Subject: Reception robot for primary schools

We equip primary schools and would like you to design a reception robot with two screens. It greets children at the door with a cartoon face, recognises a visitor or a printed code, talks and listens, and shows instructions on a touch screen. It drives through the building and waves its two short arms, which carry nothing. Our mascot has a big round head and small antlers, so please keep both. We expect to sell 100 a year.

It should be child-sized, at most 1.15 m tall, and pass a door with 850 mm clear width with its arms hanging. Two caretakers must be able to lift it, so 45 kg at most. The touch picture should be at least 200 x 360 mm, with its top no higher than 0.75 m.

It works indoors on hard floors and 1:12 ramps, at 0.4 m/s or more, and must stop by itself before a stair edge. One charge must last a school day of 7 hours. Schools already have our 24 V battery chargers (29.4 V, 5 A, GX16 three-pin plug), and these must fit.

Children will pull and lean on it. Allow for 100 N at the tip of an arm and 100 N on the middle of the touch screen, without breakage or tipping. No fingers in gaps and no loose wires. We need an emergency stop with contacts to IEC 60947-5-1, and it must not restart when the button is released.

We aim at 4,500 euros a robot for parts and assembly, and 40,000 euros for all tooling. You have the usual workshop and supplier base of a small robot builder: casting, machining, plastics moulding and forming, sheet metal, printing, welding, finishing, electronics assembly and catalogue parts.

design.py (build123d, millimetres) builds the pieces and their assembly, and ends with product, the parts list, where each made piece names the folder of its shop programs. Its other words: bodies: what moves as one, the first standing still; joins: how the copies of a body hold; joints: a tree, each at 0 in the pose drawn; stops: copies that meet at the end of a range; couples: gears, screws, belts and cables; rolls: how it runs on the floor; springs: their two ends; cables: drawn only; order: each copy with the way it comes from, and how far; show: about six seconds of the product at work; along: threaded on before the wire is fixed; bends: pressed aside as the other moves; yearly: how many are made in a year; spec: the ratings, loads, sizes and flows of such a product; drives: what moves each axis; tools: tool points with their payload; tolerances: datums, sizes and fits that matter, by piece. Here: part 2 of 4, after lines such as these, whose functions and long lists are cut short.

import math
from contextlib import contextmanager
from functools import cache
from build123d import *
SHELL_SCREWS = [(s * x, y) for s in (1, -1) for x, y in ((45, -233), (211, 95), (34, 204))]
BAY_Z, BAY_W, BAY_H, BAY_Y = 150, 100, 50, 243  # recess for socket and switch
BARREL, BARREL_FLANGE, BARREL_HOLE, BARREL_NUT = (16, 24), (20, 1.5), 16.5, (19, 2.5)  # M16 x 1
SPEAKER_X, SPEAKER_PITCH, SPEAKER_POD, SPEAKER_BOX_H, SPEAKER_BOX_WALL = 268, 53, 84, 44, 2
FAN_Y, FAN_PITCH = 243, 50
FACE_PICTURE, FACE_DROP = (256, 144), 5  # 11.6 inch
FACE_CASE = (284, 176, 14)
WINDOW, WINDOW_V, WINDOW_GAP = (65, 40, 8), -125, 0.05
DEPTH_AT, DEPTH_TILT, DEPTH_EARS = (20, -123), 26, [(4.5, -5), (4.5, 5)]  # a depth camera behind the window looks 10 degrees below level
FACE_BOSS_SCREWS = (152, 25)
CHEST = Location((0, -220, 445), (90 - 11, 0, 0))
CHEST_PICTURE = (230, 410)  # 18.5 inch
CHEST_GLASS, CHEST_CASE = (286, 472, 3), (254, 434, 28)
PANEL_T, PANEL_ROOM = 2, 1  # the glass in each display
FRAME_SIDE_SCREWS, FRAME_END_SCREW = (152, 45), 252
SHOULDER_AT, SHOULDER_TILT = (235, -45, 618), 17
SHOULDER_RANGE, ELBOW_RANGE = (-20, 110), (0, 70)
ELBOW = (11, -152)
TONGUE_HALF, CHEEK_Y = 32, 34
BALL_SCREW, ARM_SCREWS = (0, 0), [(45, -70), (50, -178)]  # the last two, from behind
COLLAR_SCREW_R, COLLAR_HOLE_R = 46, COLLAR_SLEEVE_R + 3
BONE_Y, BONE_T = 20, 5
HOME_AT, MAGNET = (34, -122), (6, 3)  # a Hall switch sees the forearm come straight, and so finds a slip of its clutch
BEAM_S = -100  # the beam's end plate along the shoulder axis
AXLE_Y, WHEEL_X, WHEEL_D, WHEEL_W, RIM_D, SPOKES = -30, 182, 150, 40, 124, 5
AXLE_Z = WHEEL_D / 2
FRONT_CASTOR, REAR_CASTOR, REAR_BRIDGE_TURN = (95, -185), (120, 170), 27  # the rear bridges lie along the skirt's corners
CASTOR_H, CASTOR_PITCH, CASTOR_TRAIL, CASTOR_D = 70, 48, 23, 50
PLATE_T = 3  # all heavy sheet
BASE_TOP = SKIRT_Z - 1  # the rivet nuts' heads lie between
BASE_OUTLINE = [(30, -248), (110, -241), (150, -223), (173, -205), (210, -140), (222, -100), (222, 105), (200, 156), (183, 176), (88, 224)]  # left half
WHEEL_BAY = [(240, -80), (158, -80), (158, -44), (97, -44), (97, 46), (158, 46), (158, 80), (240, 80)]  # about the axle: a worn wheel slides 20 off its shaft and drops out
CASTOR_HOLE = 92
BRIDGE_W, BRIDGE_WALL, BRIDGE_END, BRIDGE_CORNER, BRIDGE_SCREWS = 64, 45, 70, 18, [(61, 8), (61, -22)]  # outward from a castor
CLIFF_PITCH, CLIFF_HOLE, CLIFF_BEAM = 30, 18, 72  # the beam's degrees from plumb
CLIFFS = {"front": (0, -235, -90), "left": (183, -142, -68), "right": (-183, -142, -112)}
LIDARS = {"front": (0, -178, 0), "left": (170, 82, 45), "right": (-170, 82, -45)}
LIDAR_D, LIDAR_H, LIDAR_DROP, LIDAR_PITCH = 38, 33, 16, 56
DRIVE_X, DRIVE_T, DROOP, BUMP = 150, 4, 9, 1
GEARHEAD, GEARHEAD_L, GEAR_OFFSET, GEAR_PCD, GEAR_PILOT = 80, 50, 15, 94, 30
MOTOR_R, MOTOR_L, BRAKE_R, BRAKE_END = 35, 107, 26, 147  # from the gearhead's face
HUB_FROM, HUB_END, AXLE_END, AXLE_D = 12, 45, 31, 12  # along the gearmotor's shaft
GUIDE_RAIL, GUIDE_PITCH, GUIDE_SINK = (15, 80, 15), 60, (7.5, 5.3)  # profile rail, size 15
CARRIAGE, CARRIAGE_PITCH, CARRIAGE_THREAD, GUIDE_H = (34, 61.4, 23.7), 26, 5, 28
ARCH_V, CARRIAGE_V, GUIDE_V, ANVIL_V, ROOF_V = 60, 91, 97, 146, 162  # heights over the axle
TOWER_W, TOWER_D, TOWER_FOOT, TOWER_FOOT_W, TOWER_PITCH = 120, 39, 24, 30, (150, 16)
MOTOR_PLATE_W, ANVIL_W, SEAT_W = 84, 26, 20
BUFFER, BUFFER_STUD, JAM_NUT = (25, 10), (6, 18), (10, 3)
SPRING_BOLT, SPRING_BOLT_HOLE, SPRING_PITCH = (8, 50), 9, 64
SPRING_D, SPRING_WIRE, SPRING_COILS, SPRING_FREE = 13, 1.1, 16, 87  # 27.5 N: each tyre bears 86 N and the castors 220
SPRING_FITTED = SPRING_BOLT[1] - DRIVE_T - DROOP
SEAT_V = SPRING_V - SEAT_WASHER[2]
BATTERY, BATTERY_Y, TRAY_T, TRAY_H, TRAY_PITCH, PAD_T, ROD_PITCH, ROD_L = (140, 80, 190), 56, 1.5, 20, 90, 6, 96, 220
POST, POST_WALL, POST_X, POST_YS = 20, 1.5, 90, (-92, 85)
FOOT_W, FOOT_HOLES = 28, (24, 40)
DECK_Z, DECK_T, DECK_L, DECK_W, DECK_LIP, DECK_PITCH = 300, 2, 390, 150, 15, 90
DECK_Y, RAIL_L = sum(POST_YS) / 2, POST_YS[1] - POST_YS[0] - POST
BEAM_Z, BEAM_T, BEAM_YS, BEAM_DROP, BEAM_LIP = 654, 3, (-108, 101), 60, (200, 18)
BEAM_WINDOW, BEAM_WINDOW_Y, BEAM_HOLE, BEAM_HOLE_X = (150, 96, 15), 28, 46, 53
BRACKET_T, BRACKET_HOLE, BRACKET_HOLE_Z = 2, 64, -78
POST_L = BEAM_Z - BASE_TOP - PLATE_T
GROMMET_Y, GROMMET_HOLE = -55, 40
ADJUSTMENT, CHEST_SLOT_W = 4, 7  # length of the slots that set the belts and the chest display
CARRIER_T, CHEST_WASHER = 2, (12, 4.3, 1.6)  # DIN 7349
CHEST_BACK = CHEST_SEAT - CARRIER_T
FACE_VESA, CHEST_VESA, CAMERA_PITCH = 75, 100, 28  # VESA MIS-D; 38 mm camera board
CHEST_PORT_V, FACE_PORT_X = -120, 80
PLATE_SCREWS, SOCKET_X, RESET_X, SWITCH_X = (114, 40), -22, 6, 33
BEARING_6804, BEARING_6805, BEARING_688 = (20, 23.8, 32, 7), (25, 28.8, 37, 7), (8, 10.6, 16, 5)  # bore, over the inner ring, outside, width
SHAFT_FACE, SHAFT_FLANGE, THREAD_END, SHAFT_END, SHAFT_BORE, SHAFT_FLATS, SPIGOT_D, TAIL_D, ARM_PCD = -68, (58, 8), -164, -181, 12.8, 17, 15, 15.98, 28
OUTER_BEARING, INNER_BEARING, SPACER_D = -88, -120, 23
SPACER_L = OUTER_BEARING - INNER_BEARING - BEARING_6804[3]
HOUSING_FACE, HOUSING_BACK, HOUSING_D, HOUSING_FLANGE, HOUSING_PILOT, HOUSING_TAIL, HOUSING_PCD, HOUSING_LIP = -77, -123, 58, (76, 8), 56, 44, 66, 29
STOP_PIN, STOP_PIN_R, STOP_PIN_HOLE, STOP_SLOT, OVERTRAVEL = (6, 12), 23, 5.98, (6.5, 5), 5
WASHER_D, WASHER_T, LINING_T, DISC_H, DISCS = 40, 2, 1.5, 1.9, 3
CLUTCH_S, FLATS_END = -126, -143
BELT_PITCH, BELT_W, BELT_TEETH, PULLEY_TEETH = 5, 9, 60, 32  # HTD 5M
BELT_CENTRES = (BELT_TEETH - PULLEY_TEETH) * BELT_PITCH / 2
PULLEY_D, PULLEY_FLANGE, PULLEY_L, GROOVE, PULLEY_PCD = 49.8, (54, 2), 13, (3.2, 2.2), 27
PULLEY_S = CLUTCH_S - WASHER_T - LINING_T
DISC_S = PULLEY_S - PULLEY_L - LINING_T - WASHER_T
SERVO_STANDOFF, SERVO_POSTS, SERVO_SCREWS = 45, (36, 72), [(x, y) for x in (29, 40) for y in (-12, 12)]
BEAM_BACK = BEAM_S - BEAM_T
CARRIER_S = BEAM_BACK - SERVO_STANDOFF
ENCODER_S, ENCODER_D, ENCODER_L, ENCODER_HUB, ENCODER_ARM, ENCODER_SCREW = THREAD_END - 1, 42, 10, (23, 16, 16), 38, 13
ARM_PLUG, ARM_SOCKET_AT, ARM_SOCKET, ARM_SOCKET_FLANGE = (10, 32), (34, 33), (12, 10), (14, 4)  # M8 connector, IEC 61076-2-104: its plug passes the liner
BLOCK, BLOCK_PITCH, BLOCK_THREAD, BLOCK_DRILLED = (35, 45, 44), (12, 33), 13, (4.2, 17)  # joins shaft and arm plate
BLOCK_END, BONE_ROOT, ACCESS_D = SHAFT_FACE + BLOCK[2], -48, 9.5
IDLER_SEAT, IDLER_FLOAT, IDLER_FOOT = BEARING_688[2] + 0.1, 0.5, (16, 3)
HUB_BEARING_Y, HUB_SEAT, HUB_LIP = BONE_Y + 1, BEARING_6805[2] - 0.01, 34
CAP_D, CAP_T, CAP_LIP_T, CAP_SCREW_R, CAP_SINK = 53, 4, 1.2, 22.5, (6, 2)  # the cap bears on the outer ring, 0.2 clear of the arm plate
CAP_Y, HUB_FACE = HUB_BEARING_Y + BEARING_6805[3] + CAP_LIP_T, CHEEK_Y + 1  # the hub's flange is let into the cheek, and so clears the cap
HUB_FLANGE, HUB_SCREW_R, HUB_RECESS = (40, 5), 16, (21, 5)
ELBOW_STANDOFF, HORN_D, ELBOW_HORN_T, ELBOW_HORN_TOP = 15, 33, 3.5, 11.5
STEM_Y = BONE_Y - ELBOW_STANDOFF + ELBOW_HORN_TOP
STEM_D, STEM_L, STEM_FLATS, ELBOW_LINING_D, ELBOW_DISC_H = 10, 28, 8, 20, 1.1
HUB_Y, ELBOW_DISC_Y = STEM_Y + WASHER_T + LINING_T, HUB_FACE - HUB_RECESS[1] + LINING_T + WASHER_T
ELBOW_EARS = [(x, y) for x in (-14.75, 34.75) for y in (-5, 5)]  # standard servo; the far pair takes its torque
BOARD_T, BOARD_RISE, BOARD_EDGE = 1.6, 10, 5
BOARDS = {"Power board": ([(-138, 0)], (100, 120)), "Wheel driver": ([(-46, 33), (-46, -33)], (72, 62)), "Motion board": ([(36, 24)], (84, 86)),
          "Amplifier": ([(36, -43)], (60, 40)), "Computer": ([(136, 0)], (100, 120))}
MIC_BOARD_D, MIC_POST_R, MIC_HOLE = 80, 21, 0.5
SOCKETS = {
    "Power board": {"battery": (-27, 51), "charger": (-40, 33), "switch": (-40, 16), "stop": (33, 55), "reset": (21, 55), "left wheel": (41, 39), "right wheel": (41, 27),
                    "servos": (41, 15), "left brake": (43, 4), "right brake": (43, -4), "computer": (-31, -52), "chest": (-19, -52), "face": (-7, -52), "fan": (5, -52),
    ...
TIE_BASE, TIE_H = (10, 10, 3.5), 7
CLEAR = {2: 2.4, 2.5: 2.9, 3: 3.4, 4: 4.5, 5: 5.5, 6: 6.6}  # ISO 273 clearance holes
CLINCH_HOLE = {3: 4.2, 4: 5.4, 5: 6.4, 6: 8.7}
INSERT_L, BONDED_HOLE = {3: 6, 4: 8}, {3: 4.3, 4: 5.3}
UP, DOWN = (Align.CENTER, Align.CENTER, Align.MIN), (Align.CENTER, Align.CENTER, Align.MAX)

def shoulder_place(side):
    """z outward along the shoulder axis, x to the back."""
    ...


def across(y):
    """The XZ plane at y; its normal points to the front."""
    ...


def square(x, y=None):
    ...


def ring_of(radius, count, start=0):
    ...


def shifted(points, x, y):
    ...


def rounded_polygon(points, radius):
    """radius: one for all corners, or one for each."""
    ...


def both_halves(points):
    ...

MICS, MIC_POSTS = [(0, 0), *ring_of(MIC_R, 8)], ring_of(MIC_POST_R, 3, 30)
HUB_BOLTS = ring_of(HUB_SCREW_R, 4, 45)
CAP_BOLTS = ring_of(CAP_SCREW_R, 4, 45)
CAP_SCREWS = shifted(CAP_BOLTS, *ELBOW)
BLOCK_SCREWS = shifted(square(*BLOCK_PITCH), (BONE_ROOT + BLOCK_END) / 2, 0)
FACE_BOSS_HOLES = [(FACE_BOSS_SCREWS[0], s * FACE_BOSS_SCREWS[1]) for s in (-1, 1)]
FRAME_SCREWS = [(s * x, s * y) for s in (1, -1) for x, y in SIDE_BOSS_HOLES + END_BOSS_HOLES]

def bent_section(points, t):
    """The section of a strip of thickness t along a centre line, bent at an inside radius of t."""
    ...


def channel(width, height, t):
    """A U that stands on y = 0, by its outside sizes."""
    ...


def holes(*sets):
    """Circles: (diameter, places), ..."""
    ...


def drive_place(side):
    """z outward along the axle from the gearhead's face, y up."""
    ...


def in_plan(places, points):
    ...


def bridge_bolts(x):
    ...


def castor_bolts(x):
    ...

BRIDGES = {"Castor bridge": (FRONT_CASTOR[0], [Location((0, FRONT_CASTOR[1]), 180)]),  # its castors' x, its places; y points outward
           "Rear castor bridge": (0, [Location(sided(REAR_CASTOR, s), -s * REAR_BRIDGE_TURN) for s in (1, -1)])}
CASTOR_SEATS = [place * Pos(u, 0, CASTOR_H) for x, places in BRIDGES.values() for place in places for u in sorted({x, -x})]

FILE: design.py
CASTORS = in_plan(CASTOR_SEATS, [(0, 0)])
BRIDGE_BOLTS = [p for x, places in BRIDGES.values() for p in in_plan(places, bridge_bolts(x))]
FOOT_BOLTS = [(s * (POST_X + math.copysign(d, y)), y) for s in (1, -1) for y in POST_YS for d in FOOT_HOLES]
TOWER_BACK, TOWER_FLOOR = -GUIDE_H - DRIVE_T, BASE_TOP - AXLE_Z
TOWER_HOLES = shifted(square(*TOWER_PITCH), 0, TOWER_BACK + TOWER_D - TOWER_FOOT_W / 2)
TOWER_BOLTS = in_plan(map(drive_place, (1, -1)), [(x, 0, z) for x, z in TOWER_HOLES])
GUIDE_BOLTS = shifted(ring_of(GUIDE_PITCH / 2, 2, 90), 0, GUIDE_V)
CARRIAGE_BOLTS = shifted(square(CARRIAGE_PITCH), 0, CARRIAGE_V)
BUFFER_AT = (0, -GUIDE_H / 2)
SPRINGS_AT = shifted(ring_of(SPRING_PITCH / 2, 2), *BUFFER_AT)
TRAY_BOLTS = [(s * TRAY_PITCH / 2, 0) for s in (-1, 1)]
RODS = [(0, BATTERY_Y + s * ROD_PITCH / 2) for s in (-1, 1)]
CLIFF_EARS = [(s * CLIFF_PITCH / 2, 0) for s in (-1, 1)]
CLIFF_SCREWS = [p for x, y, way in CLIFFS.values() for p in shifted(ring_of(CLIFF_PITCH / 2, 2, way + 90), x, y)]
LIDAR_EARS = ring_of(LIDAR_PITCH / 2, 2)
LIDAR_SCREWS = in_plan([Location((x, y), turn) for x, y, turn in LIDARS.values()], LIDAR_EARS)
GEAR_BOLTS = shifted(ring_of(GEAR_PCD / 2, 4, 45), 0, GEAR_OFFSET)
ENCODER_ANCHOR = [(ENCODER_ARM - BELT_CENTRES, 0)]


def board_holes(name):
    return square(*(v - 2 * BOARD_EDGE for v in BOARDS[name][1]))


BOARD_POSTS = [p for name, (places, _) in BOARDS.items() for place in places for p in shifted(board_holes(name), *place)]


def make_base_plate():
    with BuildPart() as plate:
        with BuildSketch():
            add(rounded_polygon(both_halves(BASE_OUTLINE), 20))
            for side in (1, -1):
                add(rounded_polygon([(side * x, AXLE_Y + y) for x, y in WHEEL_BAY], 6), mode=Mode.SUBTRACT)
            add(holes((CASTOR_HOLE, CASTORS), (CLIFF_HOLE, [place[:2] for place in CLIFFS.values()]), (LIDAR_D + 1, [place[:2] for place in LIDARS.values()]),
                      (CLINCH_HOLE[3], CLIFF_SCREWS + LIDAR_SCREWS), (CLINCH_HOLE[5], BRIDGE_BOLTS + TOWER_BOLTS + RODS), (CLINCH_HOLE[6], FOOT_BOLTS),
                      (CLEAR[4], shifted(TRAY_BOLTS, 0, BATTERY_Y)), (CLEAR[5], SHELL_SCREWS)), mode=Mode.SUBTRACT)
        extrude(amount=PLATE_T)
    return plate.part


def castor_bridge(x):
    """Over the castors at -x and x; the feet's outer corners are cut off to pass the skirt."""
    low, high, wall, end = PLATE_T / 2, CASTOR_H - BASE_TOP + PLATE_T / 2, x + BRIDGE_WALL, x + BRIDGE_END
    with BuildPart() as bridge:
        with BuildSketch(Plane.XZ):
            add(bent_section(both_halves([(end, low), (wall, low), (wall, high)]), PLATE_T))
        extrude(amount=BRIDGE_W / 2, both=True)
        corners = bridge.edges().filter_by(Axis.Z).group_by(Axis.Y)[-1].sort_by(Axis.X)
        chamfer([corners[0], corners[-1]], BRIDGE_CORNER)
        extrude(holes((CLEAR[5], bridge_bolts(x)), (CLINCH_HOLE[6], castor_bolts(x))), CASTOR_H, mode=Mode.SUBTRACT)
    return bridge.part


def make_castor_bridge():
    return castor_bridge(FRONT_CASTOR[0])


def make_rear_castor_bridge():
    return castor_bridge(0)


def make_drive_tower():
    """A channel that stands astride the gearhead. Its web carries the carriage, its roof the springs and the buffer."""
    t, leg, low = DRIVE_T, (TOWER_W - DRIVE_T) / 2, TOWER_FLOOR + 3 * DRIVE_T
    with BuildPart() as tower:
        with BuildSketch(across(low)):
            with Locations((0, TOWER_BACK)):
                add(channel(TOWER_W, TOWER_D, t))
        extrude(amount=low - ROOF_V + 2 * t)
        with BuildSketch():
            RectangleRounded(MOTOR_PLATE_W, 2 * ARCH_V, 6)
            add(holes((CLEAR[4], CARRIAGE_BOLTS)))
        extrude(amount=TOWER_BACK, mode=Mode.SUBTRACT)
        with BuildSketch(Plane.XY.offset(TOWER_BACK + TOWER_D)):  # feet
            for s in (1, -1):
                add(bent_section([(s * leg, low), (s * leg, TOWER_FLOOR + t / 2), (s * (TOWER_W / 2 + TOWER_FOOT), TOWER_FLOOR + t / 2)], t))
        extrude(amount=-TOWER_FOOT_W)
        extrude(across(TOWER_FLOOR + t) * holes((CLEAR[5], TOWER_HOLES)), t, mode=Mode.SUBTRACT)
        with BuildSketch(Plane.YZ):  # roof
            add(bent_section([(ROOF_V - 2 * t, TOWER_BACK + t / 2), (ROOF_V + t / 2, TOWER_BACK + t / 2), (ROOF_V + t / 2, 0)], t))
        extrude(amount=TOWER_W / 2 - 3 * t, both=True)
        extrude(across(ROOF_V + t) * holes((CLINCH_HOLE[6], [BUFFER_AT]), (SPRING_BOLT_HOLE, SPRINGS_AT)), t, mode=Mode.SUBTRACT)
    return tower.part


def make_motor_plate():
    """It carries gearmotor and rail. Its outer tabs seat the springs, the middle one meets the buffer."""
    t, low, top = DRIVE_T, GEAR_OFFSET - MOTOR_PLATE_W / 2, SEAT_V - 3 * DRIVE_T
    with BuildPart() as plate:
        with BuildSketch():
            add(rounded_polygon(both_halves([(MOTOR_PLATE_W / 2, low), (MOTOR_PLATE_W / 2, top)]), (6, 0, 0, 6)))
        extrude(amount=t)
        for (x, _), v, width in ((BUFFER_AT, ANVIL_V, ANVIL_W), *((p, SEAT_V, SEAT_W) for p in SPRINGS_AT)):
            with BuildSketch(Plane.YZ.offset(x)):
                add(bent_section([(top, t / 2), (v - t / 2, t / 2), (v - t / 2, 3 - GUIDE_H)], t))
            extrude(amount=width / 2, both=True)
        extrude(holes((GEAR_PILOT + 0.3, [(0, 0)]), (CLEAR[5], GEAR_BOLTS), (CLINCH_HOLE[4], GUIDE_BOLTS)), t, mode=Mode.SUBTRACT)
        extrude(across(SEAT_V) * holes((CLINCH_HOLE[6], SPRINGS_AT)), t, mode=Mode.SUBTRACT)
    return plate.part


def make_battery_tray():
    with BuildPart() as tray:
        for plane, width, length in ((Plane.XZ, *BATTERY[:2]), (Plane.YZ, *BATTERY[1::-1])):
            with BuildSketch(plane):
                add(channel(width + 1 + 2 * TRAY_T, TRAY_H, TRAY_T))
            extrude(amount=length / 2 - 4, both=True)
        extrude(holes((CLINCH_HOLE[4], TRAY_BOLTS)), TRAY_T, mode=Mode.SUBTRACT)
    return tray.part


def make_battery_pad():
    with BuildPart() as pad:
        with BuildSketch():
            RectangleRounded(BATTERY[0] - 8, BATTERY[1] - 8, 4)
            add(holes((12, TRAY_BOLTS)), mode=Mode.SUBTRACT)
        extrude(amount=PAD_T)
    return pad.part


def make_battery_strap():
    with BuildPart() as strap:
        with BuildSketch():
            RectangleRounded(36, ROD_PITCH + 20, 6)
            add(holes((CLEAR[5], shifted(RODS, 0, -BATTERY_Y))), mode=Mode.SUBTRACT)
        extrude(amount=PLATE_T)
    return strap.part


def square_tube(size, length):
    with BuildPart() as tube:
        with BuildSketch():
            RectangleRounded(size, size, 2 * POST_WALL)
            RectangleRounded(size - 2 * POST_WALL, size - 2 * POST_WALL, POST_WALL, mode=Mode.SUBTRACT)
        extrude(amount=length)
    return tube.part


def make_post():
    return square_tube(POST, POST_L)


def make_deck_rail():
    with BuildPart() as rail:
        add(square_tube(POST, RAIL_L))
        extrude(Plane.XZ * holes((CLEAR[4], [(0, (RAIL_L + s * DECK_PITCH) / 2) for s in (-1, 1)])), POST, both=True, mode=Mode.SUBTRACT)
    return rail.part


def make_post_foot():
    with BuildPart() as foot:
        with BuildSketch():
            with Locations((-FOOT_W / 2, 0)):
                RectangleRounded(FOOT_W / 2 + FOOT_HOLES[1] + 10, FOOT_W, 3, align=(Align.MIN, Align.CENTER))
            add(holes((CLEAR[6], [(x, 0) for x in (0, *FOOT_HOLES)])), mode=Mode.SUBTRACT)  # the first vents the post
        extrude(amount=PLATE_T)
    return foot.part


def make_deck():
    with BuildPart() as deck:
        with BuildSketch(Plane.YZ):
            add(channel(DECK_W, DECK_LIP, DECK_T))
        extrude(amount=DECK_L / 2, both=True)
        extrude(holes((CLEAR[4], square(2 * POST_X, DECK_PITCH)), (CLINCH_HOLE[3], BOARD_POSTS)), DECK_T, mode=Mode.SUBTRACT)
    return deck.part


def make_shoulder_beam():
    end, z = (shoulder_place(1) * Pos(0, -BEAM_DROP, BEAM_S - BEAM_T / 2)).position, BEAM_Z + BEAM_T / 2
    corner = end.X - (z - end.Z) * math.tan(math.radians(SHOULDER_TILT))
    front, back = BEAM_YS[0] - 2.5 * BEAM_T, BEAM_YS[1] + 2.5 * BEAM_T
    with BuildPart() as beam:
        with BuildSketch(across(BEAM_YS[1])):
            add(bent_section(both_halves([(end.X, end.Z), (corner, z)]), BEAM_T))
        extrude(amount=BEAM_YS[1] - BEAM_YS[0])
        with BuildSketch(Plane.YZ):
            add(bent_section([(front, z - BEAM_LIP[1]), (front, z), (back, z), (back, z - BEAM_LIP[1])], BEAM_T))
        extrude(amount=BEAM_LIP[0] / 2, both=True)
        with BuildSketch(Plane.XY.offset(BEAM_Z)):
            add(holes((GROMMET_HOLE, [(0, GROMMET_Y)]), (BEAM_HOLE, both_halves([(BEAM_HOLE_X, GROMMET_Y)]))))
            with Locations((0, BEAM_WINDOW_Y)):  # less weight up high
                RectangleRounded(*BEAM_WINDOW)
        extrude(amount=BEAM_T, mode=Mode.SUBTRACT)
        with BuildSketch(*[Plane(shoulder_place(side)).offset(BEAM_S + 1) for side in (1, -1)]):
            add(holes((HOUSING_PILOT + 0.3, [(0, 0)]), (CLEAR[4], ring_of(HOUSING_PCD / 2, 4, 45)), (CLINCH_HOLE[4], ring_of(COLLAR_SCREW_R, 3, 60))))
            with Locations(shifted(square(*SERVO_POSTS), BELT_CENTRES, 0)):  # slots tension the belt
                SlotCenterToCenter(ADJUSTMENT, CLEAR[4])
        extrude(amount=-BEAM_T - 2, mode=Mode.SUBTRACT)
    return beam.part


def make_servo_carrier():
    with BuildPart() as carrier:
        with BuildSketch():
            with Locations((3, 0)):
                RectangleRounded(88, SERVO_POSTS[1] + 14, 6)
            add(holes((35, [(0, 0)]), (CLEAR[3], SERVO_SCREWS), (CLEAR[4], square(*SERVO_POSTS)), (CLINCH_HOLE[3], ENCODER_ANCHOR),
                      (ARM_SOCKET[0] + 0.2, [(ARM_SOCKET_AT[0], s * ARM_SOCKET_AT[1]) for s in (1, -1)])), mode=Mode.SUBTRACT)  # the lower of these takes the arm's socket
        extrude(amount=CARRIER_T)
    return carrier.part


def make_display_bracket():
    with BuildPart() as bracket:
        with BuildSketch(Plane((0, 0, CHEST_BACK), (1, 0, 0), (0, 1, 0))):
            add(channel(2 * POST_X + POST + 2 * BRACKET_T, 140, BRACKET_T))
        extrude(amount=CHEST_VESA / 2 + 15, both=True)
        split(bisect_by=Plane(CHEST.inverse() * across(POST_YS[0] + 3).location))
        with BuildSketch():
            Circle(35)
            with Locations(square(CHEST_VESA)):  # wide slots centre the chest frame in its seat, both ways
                SlotCenterToCenter(ADJUSTMENT, CHEST_SLOT_W, 90)
        extrude(amount=CHEST_BACK - BRACKET_T, mode=Mode.SUBTRACT)
        extrude(Plane.YZ * holes((BRACKET_HOLE, [(0, BRACKET_HOLE_Z)])), POST_X + POST, both=True, mode=Mode.SUBTRACT)
    return bracket.part


def make_chest_carrier():
    x, v = FRAME_SIDE_SCREWS
    quarter = [(x + 8, v + 9), (75, 85), (18, FRAME_END_SCREW + 8)]
    with BuildPart() as carrier:
        with BuildSketch():
            add(rounded_polygon(both_halves([(a, -b) for a, b in quarter[::-1]] + quarter), 6))
            add(holes((CLEAR[4], FRAME_SCREWS + square(CHEST_VESA)), (70, [(0, 0), (0, CHEST_PORT_V), (0, -CHEST_PORT_V)])), mode=Mode.SUBTRACT)
        extrude(amount=CARRIER_T)
    return carrier.part


FACE_BOLTS = shifted(square(FACE_VESA), 0, -FACE_DROP)
CAMERA_SCREWS = shifted(square(CAMERA_PITCH), 0, WINDOW_V) + shifted(DEPTH_EARS, *DEPTH_AT)


def make_face_carrier():
    """It clamps the display in the visor; a push on the glass goes from the case's edge to the screws 10 beside it."""
    x, v = FACE_BOSS_SCREWS
    with BuildPart() as carrier:
        with BuildSketch():
            add(rounded_polygon(both_halves([(30, WINDOW_V - 20), (30, WINDOW_V + 25), (60, -70), (x + 8, -v - 12), (x + 8, v + 18)]), 5))
            add(holes((CLEAR[4], FACE_BOLTS + both_halves(FACE_BOSS_HOLES)), (CLEAR[2], CAMERA_SCREWS), (50, [(0, -FACE_DROP)]), (36, both_halves([(FACE_PORT_X, 0)])),
                      (16, [(0, WINDOW_V + 30)])), mode=Mode.SUBTRACT)
        extrude(amount=CARRIER_T)
    return carrier.part


def make_rear_plate():
    with BuildPart() as plate:
        with BuildSketch():
            RectangleRounded(BAY_W + 28, BAY_H + 14, 8)
            add(holes((CLEAR[3], square(*PLATE_SCREWS)), (16.2, [(SOCKET_X, 0)]), (12.2, [(RESET_X, 0)])), mode=Mode.SUBTRACT)  # GX16 socket, 12 mm push button
            with Locations((SWITCH_X, 0)):
                Rectangle(19.2, 12.9, mode=Mode.SUBTRACT)  # rocker switch
        extrude(amount=TRAY_T)
    return plate.part


ELBOW_PLANE = Plane((ELBOW[0], 0, ELBOW[1]), (0, 0, 1), (0, 1, 0))
EAR_SCREWS = shifted([(y, x) for x, y in ELBOW_EARS[2:]], *ELBOW)


def arm_plate_blank():
    half, (x, z) = BLOCK[1] / 2, ELBOW
    outline = [(BONE_ROOT, half), (-26, 30), (14, 30), (42, -30), (54, -62), (59, z - 35), (x - 12, z - 26), (x - 26, z - 12), (x - 26, z + 14), (x - 19, -40), (-26, -26),
               (BONE_ROOT, -half)]
    with BuildPart() as blank:
        with BuildSketch():
            add(rounded_polygon(outline, 5))
            add(holes((CLEAR[5], BLOCK_SCREWS), (HUB_LIP, [ELBOW])), mode=Mode.SUBTRACT)
        extrude(amount=BONE_T)
    return blank.part

def arm_plate(side):
    """The upper arm's bone, with the seat of the elbow's bearing in its back. It bears 100 N at the flipper's tip with the shoulder on its stop."""
    with BuildPart() as plate:
        add(arm_plate_blank())
        extrude(holes((CLEAR[3], [BALL_SCREW, *ARM_SCREWS]), (3, EAR_SCREWS + CAP_SCREWS), (6, [HOME_AT])), BONE_T, mode=Mode.SUBTRACT)
        extrude(Plane.XY.offset(side * (BONE_Y - HUB_BEARING_Y)) * holes((HUB_SEAT, [ELBOW])), BONE_T, mode=Mode.SUBTRACT)
    return plate.part


def make_left_arm_plate():
    return arm_plate(1)


def make_right_arm_plate():
    return arm_plate(-1)


def make_arm_block():
    with BuildPart() as block:
        with BuildSketch(Plane.XY.offset(SHAFT_FACE)):
            with Locations((BONE_Y - BLOCK[0] / 2, 0)):
                Rectangle(*BLOCK[:2])
            add(holes((SPIGOT_D + 0.1, [(0, 0)]), (CLEAR[4], ring_of(ARM_PCD / 2, 4, 45))), mode=Mode.SUBTRACT)
        extrude(amount=BLOCK[2])
        for d, depth in ((5, BLOCK_THREAD), BLOCK_DRILLED):
            extrude(Plane.YZ.offset(BONE_Y) * holes((d, [(y, s) for s, y in BLOCK_SCREWS])), -depth, mode=Mode.SUBTRACT)
    return block.part


def keyed_washer(outside, shaft, flats):
    with BuildPart() as washer:
        with BuildSketch() as bore:
            Circle(shaft / 2 + 0.15)
            Rectangle(outside, flats + 0.2, mode=Mode.INTERSECT)
        Cylinder(outside / 2, WASHER_T, align=UP)
        extrude(bore.sketch, WASHER_T, mode=Mode.SUBTRACT)
    return washer.part


def make_drive_washer():
    return keyed_washer(WASHER_D, BEARING_6804[0], SHAFT_FLATS)


def make_elbow_washer():
    return keyed_washer(ELBOW_LINING_D, STEM_D, STEM_FLATS)


def make_elbow_lining():
    return sleeve(ELBOW_LINING_D, STEM_D + 0.4, LINING_T)


def make_friction_lining():
    return sleeve(WASHER_D, BEARING_6804[0] + 0.4, LINING_T)


# ---- Turned pieces. Profiles are (diameter, z)
def turned(profile):
    with BuildPart() as piece:
        with BuildSketch(Plane.XZ):
            add(rounded_polygon([(d / 2, z) for d, z in profile], 0))
        revolve(axis=Axis.Z)
    return piece.part


def sleeve(outside, bore, length):
    return turned([(bore, 0), (outside, 0), (outside, length), (bore, length)])


def stepped(steps):
    """The outside of a bush of two diameters, from its chamfered small end down to z = 0."""
    (large, low), (small, high) = steps
    return [(small - 0.8, low + high), (small, low + high - 0.4), (small, low), (large, low), (large, 0)]


def bored(outside, bore):
    return turned([*outside, (bore, outside[-1][1]), (bore, outside[0][1])])


def make_spring():
    return sleeve(SPRING_D, SPRING_D - 2 * SPRING_WIRE, SPRING_FITTED)


INNER_SPACER = (SPACER_D, BEARING_6804[0] + 0.2, SPACER_L)
OUTER_SPACER = (BEARING_6804[2] - 0.2, HOUSING_LIP, SPACER_L)
CLUTCH_HUB, CLUTCH_HUB_BORE = ((WASHER_D, WASHER_T), (SPACER_D, INNER_BEARING - CLUTCH_S)), BEARING_6804[0] - 0.03


def make_inner_spacer():
    return sleeve(*INNER_SPACER)


def make_outer_spacer():
    return sleeve(*OUTER_SPACER)


def make_clutch_hub():
    """Pressed on the shaft, 0.01 to 0.04 tight, where it holds 6 N m or more: the arm is driven without play."""
    return bored(stepped(CLUTCH_HUB), CLUTCH_HUB_BORE)


IDLER_SHOULDER, IDLER_D = CHEEK_Y + IDLER_FOOT[1] - TONGUE_HALF - IDLER_FLOAT, BEARING_688[0] - 0.02
IDLER_PIN = [*stepped(((10, IDLER_SHOULDER), (IDLER_D, BEARING_688[3] + IDLER_FLOAT)))[:-1], (10, IDLER_FOOT[1]), IDLER_FOOT, (IDLER_FOOT[0], 0)]
HUB_L, HUB_JOURNAL, HUB_NOSE = HUB_FACE - HUB_Y, BEARING_6805[0] + 0.015, HUB_FACE - HUB_BEARING_Y  # m5
ELBOW_HUB = [(ELBOW_LINING_D, HUB_L), (ELBOW_LINING_D, HUB_NOSE), *stepped(((28, HUB_NOSE - BEARING_6805[3]), (HUB_JOURNAL, BEARING_6805[3])))[:-1], (28, HUB_FLANGE[1]),
             HUB_FLANGE, (HUB_FLANGE[0], 0)]
CLUTCH_STEM, STEM_THREAD = stepped(((HORN_D, WASHER_T), (STEM_D - 0.05, STEM_L - WASHER_T))), ELBOW_DISC_Y + 0.5 - STEM_Y  # threaded from there on
STEM_FLATS_END, HORN_BOLTS = STEM_THREAD - WASHER_T - 1.5, ring_of(PULLEY_PCD / 2, 4)
CAP_BORE = BEARING_6805[2] + 0.2
CAP_INSIDE = [(CAP_BORE + 1, CAP_T), (CAP_BORE, CAP_T - 0.5), (CAP_BORE, CAP_LIP_T), (HUB_LIP, CAP_LIP_T), (HUB_LIP, 0)]


def make_idler_pin():
    return bored(IDLER_PIN, 3)


def make_elbow_hub():
    """Its flange, on z = 0, carries the forearm's rear cheek."""
    with BuildPart() as hub:
        add(bored(ELBOW_HUB, STEM_D))
        Cylinder(HUB_RECESS[0] / 2, HUB_RECESS[1], align=UP, mode=Mode.SUBTRACT)
        extrude(holes((3, HUB_BOLTS)), HUB_FLANGE[1], mode=Mode.SUBTRACT)
    return hub.part


def make_bearing_cap():
    """Its lip, on z = 0, clamps the outer ring of the hub's bearing in the arm plate, against the forearm's tilt and pull."""
    with BuildPart() as cap:
        add(turned([*CAP_INSIDE, (CAP_D, 0), (CAP_D, CAP_T)]))
        extrude(holes((CLEAR[3], CAP_BOLTS)), CAP_T, mode=Mode.SUBTRACT)
        extrude(holes((CAP_SINK[0], CAP_BOLTS)), CAP_SINK[1], mode=Mode.SUBTRACT)
    return cap.part


def make_clutch_stem():
    with BuildPart() as stem:
        add(bored(CLUTCH_STEM, 0))
        with Locations([(0, s * (STEM_FLATS / 2 + 1), STEM_FLATS_END) for s in (-1, 1)]):  # flats for the elbow washer
            Box(STEM_D, 2, STEM_L, align=UP, mode=Mode.SUBTRACT)
        extrude(holes((CLEAR[3], HORN_BOLTS)), WASHER_T, mode=Mode.SUBTRACT)
    return stem.part


BEARING_TOP, FLANGE_BACK = OUTER_BEARING + BEARING_6804[3], SHAFT_FACE - SHAFT_FLANGE[1]
SEAT_D, JOURNAL_D = BEARING_6804[0] + 0.01, BEARING_6804[0] - 0.05  # k5 for the bearings; the pulley slips on the journal
SEAT_END = CLUTCH_S - WASHER_T
SHAFT_BODY = [(TAIL_D - 1, SHAFT_END), (TAIL_D, SHAFT_END + 0.5), (TAIL_D, THREAD_END), (JOURNAL_D - 1.6, THREAD_END), (JOURNAL_D, THREAD_END + 0.8), (JOURNAL_D, SEAT_END - 1),
              (SEAT_D, SEAT_END), (SEAT_D, BEARING_TOP), (SPACER_D, BEARING_TOP), (SPACER_D, FLANGE_BACK), (SHAFT_FLANGE[0], FLANGE_BACK), (SHAFT_FLANGE[0], SHAFT_FACE)]
SHAFT_SPIGOT = [(SPIGOT_D - 0.8, SHAFT_FACE + 2), (SPIGOT_D, SHAFT_FACE + 1.6), (SPIGOT_D, SHAFT_FACE)]
THREAD_RELIEF = (18.5, DISC_S - 1.3, 1.3)  # diameter, from, width; M20 x 1 below it, the drive washer on the plain journal above


def make_shoulder_shaft():
    with BuildPart() as shaft:
        add(bored(SHAFT_BODY + SHAFT_SPIGOT[::-1], SHAFT_BORE))
        with Locations((0, 0, THREAD_RELIEF[1])):
            add(sleeve(SPACER_D, THREAD_RELIEF[0], THREAD_RELIEF[2]), mode=Mode.SUBTRACT)
        with Locations([(0, s * (SHAFT_FLATS / 2 + 2), THREAD_END) for s in (-1, 1)]):  # flats for the drive washer
            Box(SPACER_D, 4, FLATS_END - THREAD_END, align=UP, mode=Mode.SUBTRACT)
        extrude(Plane.XY.offset(FLANGE_BACK) * holes((4, ring_of(ARM_PCD / 2, 4, 45)), (STOP_PIN_HOLE, ring_of(STOP_PIN_R, 1, 45))), SHAFT_FLANGE[1], mode=Mode.SUBTRACT)
    return shaft.part


HOUSING_BORE = BEARING_6804[2] - 0.01
HOUSING_FRONT = [(HOUSING_D - 1, HOUSING_FACE), (HOUSING_D, HOUSING_FACE - 0.5), (HOUSING_D, BEAM_S + HOUSING_FLANGE[1]), (HOUSING_FLANGE[0], BEAM_S + HOUSING_FLANGE[1]), (HOUSING_FLANGE[0], BEAM_S)]
HOUSING_REAR = [(HOUSING_TAIL - 1, HOUSING_BACK), (HOUSING_TAIL, HOUSING_BACK + 0.5), (HOUSING_TAIL, BEAM_BACK - 1), (HOUSING_PILOT - 2, BEAM_BACK - 1), (HOUSING_PILOT, BEAM_BACK),
                (HOUSING_PILOT, BEAM_S)]
HOUSING_INSIDE = [(HOUSING_BORE + 1, HOUSING_FACE), (HOUSING_BORE, HOUSING_FACE - 0.8), (HOUSING_BORE, INNER_BEARING), (HOUSING_LIP, INNER_BEARING), (HOUSING_LIP, HOUSING_BACK)]
CIRCLIP_GROOVE = (33.7, BEARING_TOP, 1.3)  # groove to DIN 472, 32 x 1.2
STOP_ARC = (SHOULDER_RANGE[1] - SHOULDER_RANGE[0]) / 2 + OVERTRAVEL


def stop_slot():
    with BuildSketch() as slot:
        SlotArc(Edge.make_circle(STOP_PIN_R, start_angle=-STOP_ARC, end_angle=STOP_ARC), STOP_SLOT[0])
    return slot.sketch


def make_shoulder_housing():
    with BuildPart() as housing:
        add(turned(HOUSING_FRONT + HOUSING_REAR[::-1] + HOUSING_INSIDE[::-1]))
        with Locations((0, 0, CIRCLIP_GROOVE[1])):
            Cylinder(CIRCLIP_GROOVE[0] / 2, CIRCLIP_GROOVE[2], align=UP, mode=Mode.SUBTRACT)
        extrude(Plane.XY.offset(HOUSING_FACE) * stop_slot(), STOP_SLOT[1], dir=(0, 0, -1), mode=Mode.SUBTRACT)
        extrude(Plane.XY.offset(BEAM_S) * holes((4, ring_of(HOUSING_PCD / 2, 4, 45))), HOUSING_FLANGE[1], mode=Mode.SUBTRACT)
    return housing.part


PULLEY_BLANK = [(PULLEY_D, PULLEY_L), (PULLEY_D, PULLEY_FLANGE[1]), PULLEY_FLANGE, (PULLEY_FLANGE[0], 0)]


def pulley_groove():
    with BuildSketch() as groove:
        with Locations((PULLEY_D / 2 - GROOVE[1] + 5, 0)):
            SlotOverall(10, GROOVE[0])
    return groove.sketch


def make_pulley():
    with BuildPart() as pulley:
        add(bored(PULLEY_BLANK, BEARING_6804[0]))
        with BuildSketch(Plane.XY.offset(PULLEY_FLANGE[1])):
            with PolarLocations(0, PULLEY_TEETH):
                add(pulley_groove())
        extrude(amount=PULLEY_L, mode=Mode.SUBTRACT)
        extrude(holes((CLEAR[3], HORN_BOLTS)), PULLEY_L, mode=Mode.SUBTRACT)
    return pulley.part


# ---- Bare boards
def deck_board(name):
    with BuildPart() as board:
        with BuildSketch():
            RectangleRounded(*BOARDS[name][1], 2)
            add(holes((3.2, board_holes(name))), mode=Mode.SUBTRACT)
        extrude(amount=BOARD_T)
    return board.part


def make_power_board():
    return deck_board("Power board")


def make_wheel_driver():
    return deck_board("Wheel driver")


def make_motion_board():
    return deck_board("Motion board")


def make_amplifier():
    return deck_board("Amplifier")


def make_microphone_board():
    with BuildPart() as board:
        with BuildSketch():
            Circle(MIC_BOARD_D / 2)
            add(holes((3.2, MIC_POSTS), (MIC_HOLE, MICS)), mode=Mode.SUBTRACT)
        extrude(amount=BOARD_T)
    return board.part


# ---- Standard parts
CAP_HEADS = {2: (3.8, 1.5), 3: (5.5, 2.5), 4: (7, 3), 5: (8.5, 4), 6: (10, 5)}  # ISO 4762: head, key
BUTTON_HEADS = {3: (5.7, 2), 4: (7.6, 2.5), 5: (9.5, 3), 6: (10.5, 4)}  # ISO 7380
CLINCH_BODY = {3: (6.3, 1.5), 4: (7.9, 2), 5: (8.7, 2), 6: (11, 4)}
LOCK_NUTS = {4: (7, 5), 5: (8, 6.2)}  # ISO 10511: across flats, height


def hexagon(across_flats):
    with BuildSketch() as outline:
        RegularPolygon(across_flats / 2, 6, major_radius=False)
    return outline.sketch


def make_screw(kind, d, length):
    (head, key), height = (CAP_HEADS[d], d) if kind == "Cap" else (BUTTON_HEADS[d], 0.55 * d)
    crown = [(head, 0.9 * height), (0.9 * head, height)] if kind == "Cap" else [(head, 0.15 * height), (0.8 * head, 0.65 * height), (0.5 * head, height)]
    with BuildPart() as screw:
        add(turned([(0, -length), (0.78 * d, -length), (d, 0.12 * d - length), (d, 0), (head, 0), *crown, (0, height)]))
        extrude(Plane.XY.offset(height) * hexagon(key), -0.55 * height, mode=Mode.SUBTRACT)
    return screw.part


def make_set_screw():
    with BuildPart() as screw:
        add(turned([(0, -4), (2.3, -4), (3, -3.6), (3, 0), (0, 0)]))
        extrude(hexagon(1.5), -1.5, mode=Mode.SUBTRACT)
    return screw.part


def make_clinch_nut(d):
    outside, height = CLINCH_BODY[d]
    return bored([(CLINCH_HOLE[d], -0.9), (CLINCH_HOLE[d], 0), (outside, 0), (outside, height)], d)


def make_insert(d):
    return bored([(d + 1, -INSERT_L[d]), (d + 1, 0)], d)


def make_nut(d, across_flats, height):
    with BuildPart() as nut:
        extrude(hexagon(across_flats), height)
        Hole(d / 2)
    return nut.part


def make_elbow_standoff():
    with BuildPart() as standoff:
        Cylinder(3.25, ELBOW_STANDOFF, align=UP)
        chamfer(standoff.edges().filter_by(GeomType.CIRCLE), 0.44)
        extrude(Rot(0, 0, 30) * hexagon(5.5), ELBOW_STANDOFF, mode=Mode.INTERSECT)
        add(turned([(0, 0), (2.35, 0), (2.35, -0.75), (3, -0.75), (3, -5.7), (2.4, -6), (0, -6)]))
        with Locations((0, 0, ELBOW_STANDOFF)):
            Hole(1.5, 6)
    return standoff.part


def make_magnet():
    return bored([MAGNET, (MAGNET[0], 0)], 0)


def make_rivet_nut():
    return turned([(5.6, 1), (10, 1), (10, 0), (7, 0), (7, -12), (5, -12), (5, -6), (5.6, -6)])


def make_spring_bolt():
    d, length = SPRING_BOLT
    with BuildPart() as screw:
        add(turned([(0, -11), (6, -11), (6, -2.6), (4.6, -2.6), (4.6, 0), (d - 0.03, 0), (d - 0.03, length), (13, length), (13, length + 5.5), (0, length + 5.5)]))
        extrude(Plane.XY.offset(length + 5.5) * hexagon(4), -3.3, mode=Mode.SUBTRACT)
    return screw.part


def make_buffer():
    """It hangs under z = 0, bonded to its stud's plate."""
    d, height = BUFFER
    return turned([(0, -height), (d - 4, -height), (d, 0), (d - 2, 0), (d - 2, -2), (0, -2)])


def make_buffer_stud():
    return turned([(0, -2), (BUFFER[0] - 2, -2), (BUFFER[0] - 2, 0), (BUFFER_STUD[0], 0), BUFFER_STUD, (0, BUFFER_STUD[1])])


def make_ring_nut(d, outside, height, slot):
    """Slotted for a hook spanner; the collar on top holds the nylon ring."""
    collar = outside - 2 * slot[1] - 0.4
    with BuildPart() as nut:
        add(bored([(collar, height), (collar, 0.65 * height), (outside, 0.65 * height), (outside, 0)], d))
        with PolarLocations(outside / 2, 4):
            Box(2 * slot[1], slot[0], height, align=UP, mode=Mode.SUBTRACT)
    return nut.part


def make_inner_ring(size):
    return sleeve(size[1], size[0], size[3])


def make_outer_ring(size):
    _, inner, outside, width = size
    land = outside - (inner - size[0])
    return turned([(inner + 0.2, 0.3), (land, 0.3), (land, 0), (outside, 0), (outside, width), (land, width), (land, width - 0.3), (inner + 0.2, width - 0.3)])


def make_circlip():
    """A spiral ring: it has no lugs, and stays 2.8 clear of the shaft."""
    with BuildPart() as clip:
        add(sleeve(CIRCLIP_GROOVE[0], 28.7, 1.2))
        Box(20, 7, 4, align=(Align.MIN, Align.CENTER, Align.CENTER), mode=Mode.SUBTRACT)
    return clip.part


def make_disc_spring():
    """Three in series, each pressed from its free height of 2.3 to 660 N: two linings at a friction of 0.25 then slip at 5 N m."""
    return turned([(WASHER_D, 0), (WASHER_D, 1), (20.4, DISC_H), (20.4, DISC_H - 1)])


def make_elbow_disc_spring():
    """Pressed from its free height of 1.35 to 510 N: two linings at a friction of 0.25 then slip at 2 N m, under the servo's stall."""
    return turned([(ELBOW_LINING_D, 0), (ELBOW_LINING_D, 0.8), (10.2, ELBOW_DISC_H), (10.2, ELBOW_DISC_H - 0.8)])


def make_dowel(d, length):
    return turned([(0, 0), (d - 0.6, 0), (d, 1), (d, length - 1), (d - 0.6, length), (0, length)])


def make_grommet():
    flange, lip = GROMMET_HOLE + 8, 2.2
    return bored([(flange, -lip), (flange, 0), (GROMMET_HOLE, 0), (GROMMET_HOLE, BEAM_T), (flange, BEAM_T), (flange, BEAM_T + lip)], 32)


def make_tie_mount():
    with BuildPart() as mount:
        Box(*TIE_BASE, align=UP)
        with BuildSketch(Plane.YZ):  # each tie is pulled tight on its cable, and drawn for the thickest
            with Locations((0, TIE_H)):
                Circle(4.2)
                Circle(3.2, mode=Mode.SUBTRACT)
        extrude(amount=1.25, both=True)
    return mount.part


def make_belt():
    r, run = PULLEY_D / 2, round(BELT_CENTRES / BELT_PITCH)
    wrapped = ring_of(r - 0.55, PULLEY_TEETH)
    teeth = [(x + BELT_CENTRES * (x > 0), y) for x, y in wrapped if abs(x) > 1] + [(k * BELT_PITCH, s * (r - 0.55)) for k in range(run + 1) for s in (-1, 1)]
    with BuildPart() as belt:
        with BuildSketch():
            with Locations((BELT_CENTRES / 2, 0)):
                SlotCenterToCenter(BELT_CENTRES, PULLEY_D + 3.4)
                SlotCenterToCenter(BELT_CENTRES, PULLEY_D, mode=Mode.SUBTRACT)
            add(holes((3, teeth)))
        extrude(amount=BELT_W / 2, both=True)
    return belt.part


# ---- Bought units
def make_gearmotor():
    with BuildPart() as motor:
        with BuildSketch():
            with Locations((0, GEAR_OFFSET)):
                RectangleRounded(GEARHEAD, GEARHEAD, 6)
        extrude(amount=-GEARHEAD_L)
        with Locations((0, GEAR_OFFSET)):
            Cylinder(MOTOR_R, MOTOR_L, align=DOWN)
            Cylinder(BRAKE_R, BRAKE_END, align=DOWN)  # brake and encoder
        Cylinder(GEAR_PILOT / 2, 2.5, align=UP)
        Cylinder(7.55, 60, mode=Mode.SUBTRACT)
        extrude(holes((5, GEAR_BOLTS)), -12, mode=Mode.SUBTRACT)
    return motor.part


def make_guide_rail():
    with BuildPart() as rail:
        with Locations((0, GUIDE_V)):
            Box(*GUIDE_RAIL, align=DOWN)
        extrude(across(GUIDE_V) * ball_tracks(4), GUIDE_RAIL[1], both=True, mode=Mode.SUBTRACT)
        extrude(holes((CLEAR[4], GUIDE_BOLTS)), -GUIDE_RAIL[2], mode=Mode.SUBTRACT)
        extrude(Plane.XY.offset(-GUIDE_RAIL[2]) * holes((GUIDE_SINK[0], GUIDE_BOLTS)), GUIDE_SINK[1], mode=Mode.SUBTRACT)
    return rail.part


def ball_tracks(d):
    return holes((d, both_halves([(GUIDE_RAIL[0] / 2, -10)])))


def make_guide_carriage():
    with BuildPart() as carriage:
        with Locations((0, CARRIAGE_V, -GUIDE_H)):
            Box(*CARRIAGE, align=UP)
        with Locations((0, CARRIAGE_V)):
            Box(GUIDE_RAIL[0] + 0.1, GUIDE_RAIL[1], GUIDE_RAIL[2] + 0.05, align=DOWN, mode=Mode.SUBTRACT)
        extrude(across(CARRIAGE_V) * ball_tracks(3.9), CARRIAGE[1] / 2, both=True)  # the rows of balls
        extrude(Plane.XY.offset(-GUIDE_H) * holes((4, CARRIAGE_BOLTS)), CARRIAGE_THREAD, mode=Mode.SUBTRACT)
    return carriage.part


def make_wheel_key():
    with BuildPart() as key:
        with BuildSketch(Plane.YZ.offset(AXLE_D / 2 - 2.5)):
            with Locations((0, HUB_FROM + 9.5)):
                SlotOverall(16, 4, rotation=90)
        extrude(amount=4)
    return key.part


def make_gearmotor_shaft():
    end = AXLE_END
    with BuildPart() as shaft:
        add(turned([(0, -29.9), (15, -29.9), (15, HUB_FROM), (AXLE_D, HUB_FROM), (AXLE_D, end - 0.5), (AXLE_D - 1, end), (5, end), (5, end - 13), (0, end - 13)]))
        add(make_wheel_key(), mode=Mode.SUBTRACT)
    return shaft.part


WHEEL_MID, TYRE_SEAT = WHEEL_X - DRIVE_X, RIM_D - 8


def make_wheel_rim():
    inner, outer, web = WHEEL_MID - WHEEL_W / 2, WHEEL_MID + WHEEL_W / 2, HUB_END - 20
    with BuildPart() as rim:
        add(bored([(24, HUB_FROM), (26, web), (TYRE_SEAT - 8, web), (TYRE_SEAT - 6, inner), (TYRE_SEAT, inner), (TYRE_SEAT, outer - 2), (RIM_D, outer - 2), (RIM_D, outer),
                   (TYRE_SEAT - 2, outer), (TYRE_SEAT - 10, HUB_END)], AXLE_D + 0.02))
        with BuildSketch():
            with PolarLocations(0, SPOKES):
                add(rounded_polygon([(15, 0), (41, -21), (48, 0), (41, 21)], (4, 4, 30, 4)))
            with Locations((AXLE_D / 2, 0)):
                Rectangle(3.6, 4.02)  # DIN 6885 keyway
        extrude(amount=outer, mode=Mode.SUBTRACT)
    return rim.part


def make_tyre():
    with BuildPart() as tyre:
        with BuildSketch(Plane.XZ):
            inner, outer = WHEEL_MID - WHEEL_W / 2, WHEEL_MID + WHEEL_W / 2 - 2
            add(rounded_polygon([(TYRE_SEAT / 2, inner), (WHEEL_D / 2, inner), (WHEEL_D / 2, outer), (TYRE_SEAT / 2, outer)], (0, 10, 10, 0)))
        revolve(axis=Axis.Z)
    return tyre.part


CASTOR_AXLE = (-CASTOR_TRAIL, 0, CASTOR_D / 2 - CASTOR_H)


def make_castor_plate():
    with BuildPart() as plate:
        with BuildSketch():
            RectangleRounded(60, 60, 5)
            add(holes((6.2, square(CASTOR_PITCH))), mode=Mode.SUBTRACT)
        extrude(amount=-2)
        add(turned([(0, -2), (29, -2), (37, -5.9), (8, -5.9), (8, -12.1), (12, -12.1), (7, -14), (0, -14)]))  # race and king pin
    return plate.part


def make_castor_fork():
    x, _, z = CASTOR_AXLE
    with BuildPart() as fork:
        with BuildSketch(Plane.YZ):
            add(bent_section([(-13.5, -60), (-13.5, -11), (13.5, -11), (13.5, -60)], 2))
        extrude(amount=CASTOR_D, both=True)
        with BuildSketch(Plane.XZ):
            add(rounded_polygon([(20, -9), (20, -18), (x + 2, z - 9), (x - 10, z - 5), (-20, -9)], (0, 0, 6, 6, 0)))
        extrude(amount=CASTOR_D, both=True, mode=Mode.INTERSECT)
        add(turned([(0, -10), (40, -10), (37, -6), (0, -6)]))
        Cylinder(4.1, 30, mode=Mode.SUBTRACT)
        with Locations(Location(CASTOR_AXLE, (90, 0, 0))):
            Cylinder(3, 36)
    return fork.part


def make_castor_wheel():
    with BuildPart() as wheel:
        with Locations(Location(CASTOR_AXLE, (90, 0, 0))):
            Cylinder(CASTOR_D / 2, 20)
            fillet(wheel.edges().filter_by(GeomType.CIRCLE), 3)
            Cylinder(7.5, 24.6)
            Hole(3.1)
    return wheel.part


def make_shoulder_servo():
    with BuildPart() as case:
        with BuildSketch():
            with Locations((14, 0)):
                RectangleRounded(62, 34, 3)
        extrude(amount=-47)
        extrude(holes((3, SERVO_SCREWS), (12.1, [(0, 0)])), -7, mode=Mode.SUBTRACT)
    return case.part


HORN_TOP = PULLEY_S - PULLEY_L - PULLEY_FLANGE[1] - CARRIER_S + CARRIER_T


def make_shoulder_horn():
    with BuildPart() as horn:
        add(turned([(0, -6.9), (12, -6.9), (12, 0.5), (HORN_D, 0.5), (HORN_D, HORN_TOP), (JOURNAL_D, HORN_TOP), (JOURNAL_D, HORN_TOP + 2), (0, HORN_TOP + 2)]))
        extrude(holes((3, HORN_BOLTS)), HORN_TOP, mode=Mode.SUBTRACT)
    return horn.part


def make_shoulder_encoder():
    """Its case rides on the hub; a spring arm, slotted for the belt's adjustment, keeps it from turning."""
    foot = ENCODER_S - CARRIER_S + CARRIER_T
    with BuildPart() as case:
        add(sleeve(ENCODER_D, ENCODER_HUB[0] + 0.1, ENCODER_L))
        with BuildSketch(Plane.XZ):
            add(bent_section([(ENCODER_D / 2 - 3, 1), (ENCODER_D / 2 + 7, 1), (ENCODER_D / 2 + 7, foot + 0.25), (ENCODER_ARM + 7, foot + 0.25)], 0.5))
        extrude(amount=6, both=True)
        with BuildSketch():
            with Locations((ENCODER_ARM, 0)):
                SlotCenterToCenter(ADJUSTMENT, 3.1)
        extrude(amount=foot, mode=Mode.SUBTRACT)
    return case.part


def make_encoder_hub():
    with BuildPart() as hub:
        add(sleeve(*ENCODER_HUB))
        extrude(Plane.XZ * holes((3, [(0, ENCODER_SCREW)])), ENCODER_HUB[0], mode=Mode.SUBTRACT)
    return hub.part


def make_elbow_servo():
    with BuildPart() as case:
        with Locations((10, 0, 7.5)):
            Box(40, 20, 36.5, align=DOWN)
        fillet(case.edges().filter_by(Axis.Z), 1.5)
        with Locations((10, 0)):
            Box(56, 18, 2.5, align=DOWN)
        extrude(holes((CLEAR[3], ELBOW_EARS)), -2.5, mode=Mode.SUBTRACT)
        extrude(holes((6.1, [(0, 0)])), 8, mode=Mode.SUBTRACT)
    return case.part


def make_elbow_horn():
    under = ELBOW_HORN_TOP - ELBOW_HORN_T
    with BuildPart() as horn:
        add(turned([(0, 0.1), (6, 0.1), (6, under), (HORN_D, under), (HORN_D, ELBOW_HORN_TOP), (0, ELBOW_HORN_TOP)]))
        extrude(holes((3, HORN_BOLTS)), ELBOW_HORN_TOP, mode=Mode.SUBTRACT)
    return horn.part


def make_home_sensor():
    """Its hexagon seats on z = 0, its nose points down."""
    with BuildPart() as sensor:
        extrude(hexagon(8), 3)
        Cylinder(3, 18)
    return sensor.part


def make_chest_panel():
    with BuildPart() as panel:
        Box(*CHEST_PICTURE, PANEL_T, align=DOWN)
    return panel.part


def make_chest_display():
    with BuildPart() as display:
        with BuildSketch():
            RectangleRounded(*CHEST_GLASS[:2], 22)
        extrude(amount=-CHEST_GLASS[2])
        Box(*CHEST_CASE, align=DOWN)
        Box(*(size + 2 * PANEL_ROOM for size in CHEST_PICTURE), PANEL_T, align=DOWN, mode=Mode.SUBTRACT)
        extrude(Plane.XY.offset(-CHEST_CASE[2]) * holes((4, square(CHEST_VESA))), 10, mode=Mode.SUBTRACT)
    return display.part


def make_face_panel():
    with BuildPart() as panel:
        with Locations((0, -FACE_DROP)):
            Box(*FACE_PICTURE, PANEL_T, align=DOWN)
    return panel.part


def make_face_display():
    with BuildPart() as display:
        with BuildSketch():
            RectangleRounded(*FACE_CASE[:2], 6)
        extrude(amount=-FACE_CASE[2])
        with Locations((0, -FACE_DROP)):
            Box(*(size + 2 * PANEL_ROOM for size in FACE_PICTURE), PANEL_T, align=DOWN, mode=Mode.SUBTRACT)
        extrude(Plane.XY.offset(-FACE_CASE[2]) * holes((4, FACE_BOLTS)), 8, mode=Mode.SUBTRACT)
    return display.part


def make_camera():
    with BuildPart() as camera:
        extrude(holes((5, square(CAMERA_PITCH))), 4)
        with Locations((0, 0, 4)):
            Box(38, 38, BOARD_T, align=UP)
            Box(17, 17, 7, align=UP)
            Cylinder(7, 16, align=UP)  # M12 lens
        extrude(holes((2, square(CAMERA_PITCH))), 6, mode=Mode.SUBTRACT)
    return camera.part


def make_depth_camera():
    """Its foot stands on z = 0 beside the camera's board."""
    with BuildPart() as camera:
        with Locations((DEPTH_EARS[0][0], 0)):
            Box(7, 16, 15, align=UP)
        with Locations(Location((0, 0, 15), (DEPTH_TILT, 0, 0))):
            Box(16, 20, 8)
        extrude(holes((2, DEPTH_EARS)), 6, mode=Mode.SUBTRACT)
    return camera.part


def make_computer():
    with BuildPart() as computer:
        add(deck_board("Computer"))
        with Locations((5, 8, BOARD_T)):  # heat sink
            Box(66, 70, 5, align=UP)
            with GridLocations(8, 0, 9, 1):
                Box(2, 70, 24, align=UP)
        with Locations([(x, y, BOARD_T) for x, y in SOCKETS["Computer"].values()]):
            Box(12, 12, 8, align=UP)
    return computer.part


def make_battery():
    with BuildPart() as pack:
        Box(*BATTERY, align=UP)
        fillet(pack.edges().filter_by(Axis.Z), 6)
        with Locations((-45, 20, BATTERY[2])):  # socket
            Box(18, 10, 8, align=UP)
    return pack.part


def make_cliff_sensor():
    """It looks down and toward y."""
    with BuildPart() as sensor:
        Box(20, 16, 12, align=UP)
        Box(CLIFF_PITCH + 8, 10, 2, align=UP)
        with Locations((0, -4, -0.5)):
            Cylinder(2.5, 6, rotation=(CLIFF_BEAM, 0, 0))  # lens
        extrude(holes((CLEAR[3], CLIFF_EARS)), 2, mode=Mode.SUBTRACT)
    return sensor.part


def make_barrel_sensor():
    """Its flange lies on z = 0, and it looks along z."""
    (d, length), (flange, height) = BARREL, BARREL_FLANGE
    return turned([(0, -length), (d, -length), (d, 0), (flange, 0), (flange - 1, height), (d - 2, height), (d - 2, height - 0.5), (0, height - 0.5)])


def make_lidar():
    """Its ears lie under z = 0; the rotor turns inside the hood below them."""
    hood, top = LIDAR_D - 3, LIDAR_H - LIDAR_DROP
    with BuildPart() as lidar:
        add(turned([(0, -LIDAR_DROP), (hood - 2, -LIDAR_DROP), (hood, -4), (LIDAR_D, -4), (LIDAR_D, top), (0, top)]))
        with BuildSketch():
            SlotCenterToCenter(LIDAR_PITCH, 9)
            add(holes((CLEAR[3], LIDAR_EARS)), mode=Mode.SUBTRACT)
        extrude(amount=-2)
    return lidar.part


def make_speaker():
    """The gasket on its flange lies on z = 0, the magnet above."""
    with BuildPart() as speaker:
        with BuildSketch():
            RectangleRounded(66, 66, 7)
            add(holes((3.6, square(SPEAKER_PITCH))), mode=Mode.SUBTRACT)
        extrude(amount=2)
        add(turned([(0, 2), (60, 2), (42, 21), (45, 21), (45, 35), (0, 35)]))
        add(turned([(0, 0), (56, 0), (20, 12), (0, 8)]), mode=Mode.SUBTRACT)
    return speaker.part


def make_fan_frame():
    with BuildPart() as frame:
        with BuildSketch():
            RectangleRounded(60, 60, 4)
            add(holes((57, [(0, 0)]), (4.3, square(FAN_PITCH))), mode=Mode.SUBTRACT)
        extrude(amount=15)
        Cylinder(14.5, 2.4, align=UP)
        with PolarLocations(21.5, 3, -90):
            Box(16, 3.8, 2.4, align=UP)
        Cylinder(1.5, 12, align=UP)
        with Locations((0, 33, 8)):  # socket: the lead is unplugged at the hatch
            Box(8, 7, 6)
    return frame.part

def make_fan_rotor():
    with BuildPart() as rotor:
        add(turned([(3.1, 2.5), (29, 2.5), (29, 14.5), (0, 14.5), (0, 12.1), (3.1, 12.1)]))
        with Locations((0, 0, 8.7)):
            with PolarLocations(20, 7):
                Box(14, 13, 1, rotation=(40, 0, 0))
    return rotor.part


def make_stop_button():
    with BuildPart() as button:
        add(turned([(0, -13), (22, -13), (22, 0), (29.5, 0), (29.5, 11), (18.2, 11), (18.2, 5), (0, 5)]))
    return button.part


def make_stop_mushroom():
    with BuildPart() as head:
        with BuildSketch(Plane.XZ):
            add(rounded_polygon([(0, 10), (9, 10), (9, 20), (20, 20), (20, 39), (0, 39)], (0, 0, 0, 1.5, 9.5, 0)))
        revolve(axis=Axis.Z)
    return head.part


def make_stop_contacts():
    with BuildPart() as contacts:
        with Locations((0, 0, -13)):
            Box(29.5, 29.5, 6, align=DOWN)
            Box(20, 38, 34, align=DOWN)
    return contacts.part


def make_main_switch():
    with BuildPart() as switch:
        Box(19, 12.7, 11, align=DOWN)
        Box(7.8, 4.8, 17, align=DOWN)
        Box(21, 15, 2, align=UP)
        with BuildSketch(Plane.XZ):
            Polygon((-8.3, 2), (8.3, 2), (8.3, 5), (-8.3, 3), align=None)
        extrude(amount=5, both=True)
    return switch.part


def make_reset_button():
    return turned([(0, -19), (10, -19), (10, -12), (12, -12), (12, 0), (14, 0), (14, 0.7), (12.4, 1.5), (9, 1.5), (9, 3), (0, 3)])


def make_charge_socket():
    return turned([(0, -12), (10, -12), (10, -7.5), (16, -7.5), (16, -2.5), (19, -2.5), (19, 0), (16, 0), (16, 11.5), (13.2, 11.5), (13.2, 1), (0, 1)])


def make_charge_plug():
    return turned([(0, 1), (12.9, 1), (12.9, 11.5), (16, 11.5), (16, 4.5), (19, 4.5), (19, 15), (17, 15), (17, 29), (11, 32), (11, 40), (0, 40)])


def make_arm_socket():
    (d, length), (flange, face) = ARM_SOCKET, ARM_SOCKET_FLANGE
    return turned([(0, -length), (d, -length), (d, 0), (flange, 0), (flange, face), (8, face), (8, face - 7), (0, face - 7)])
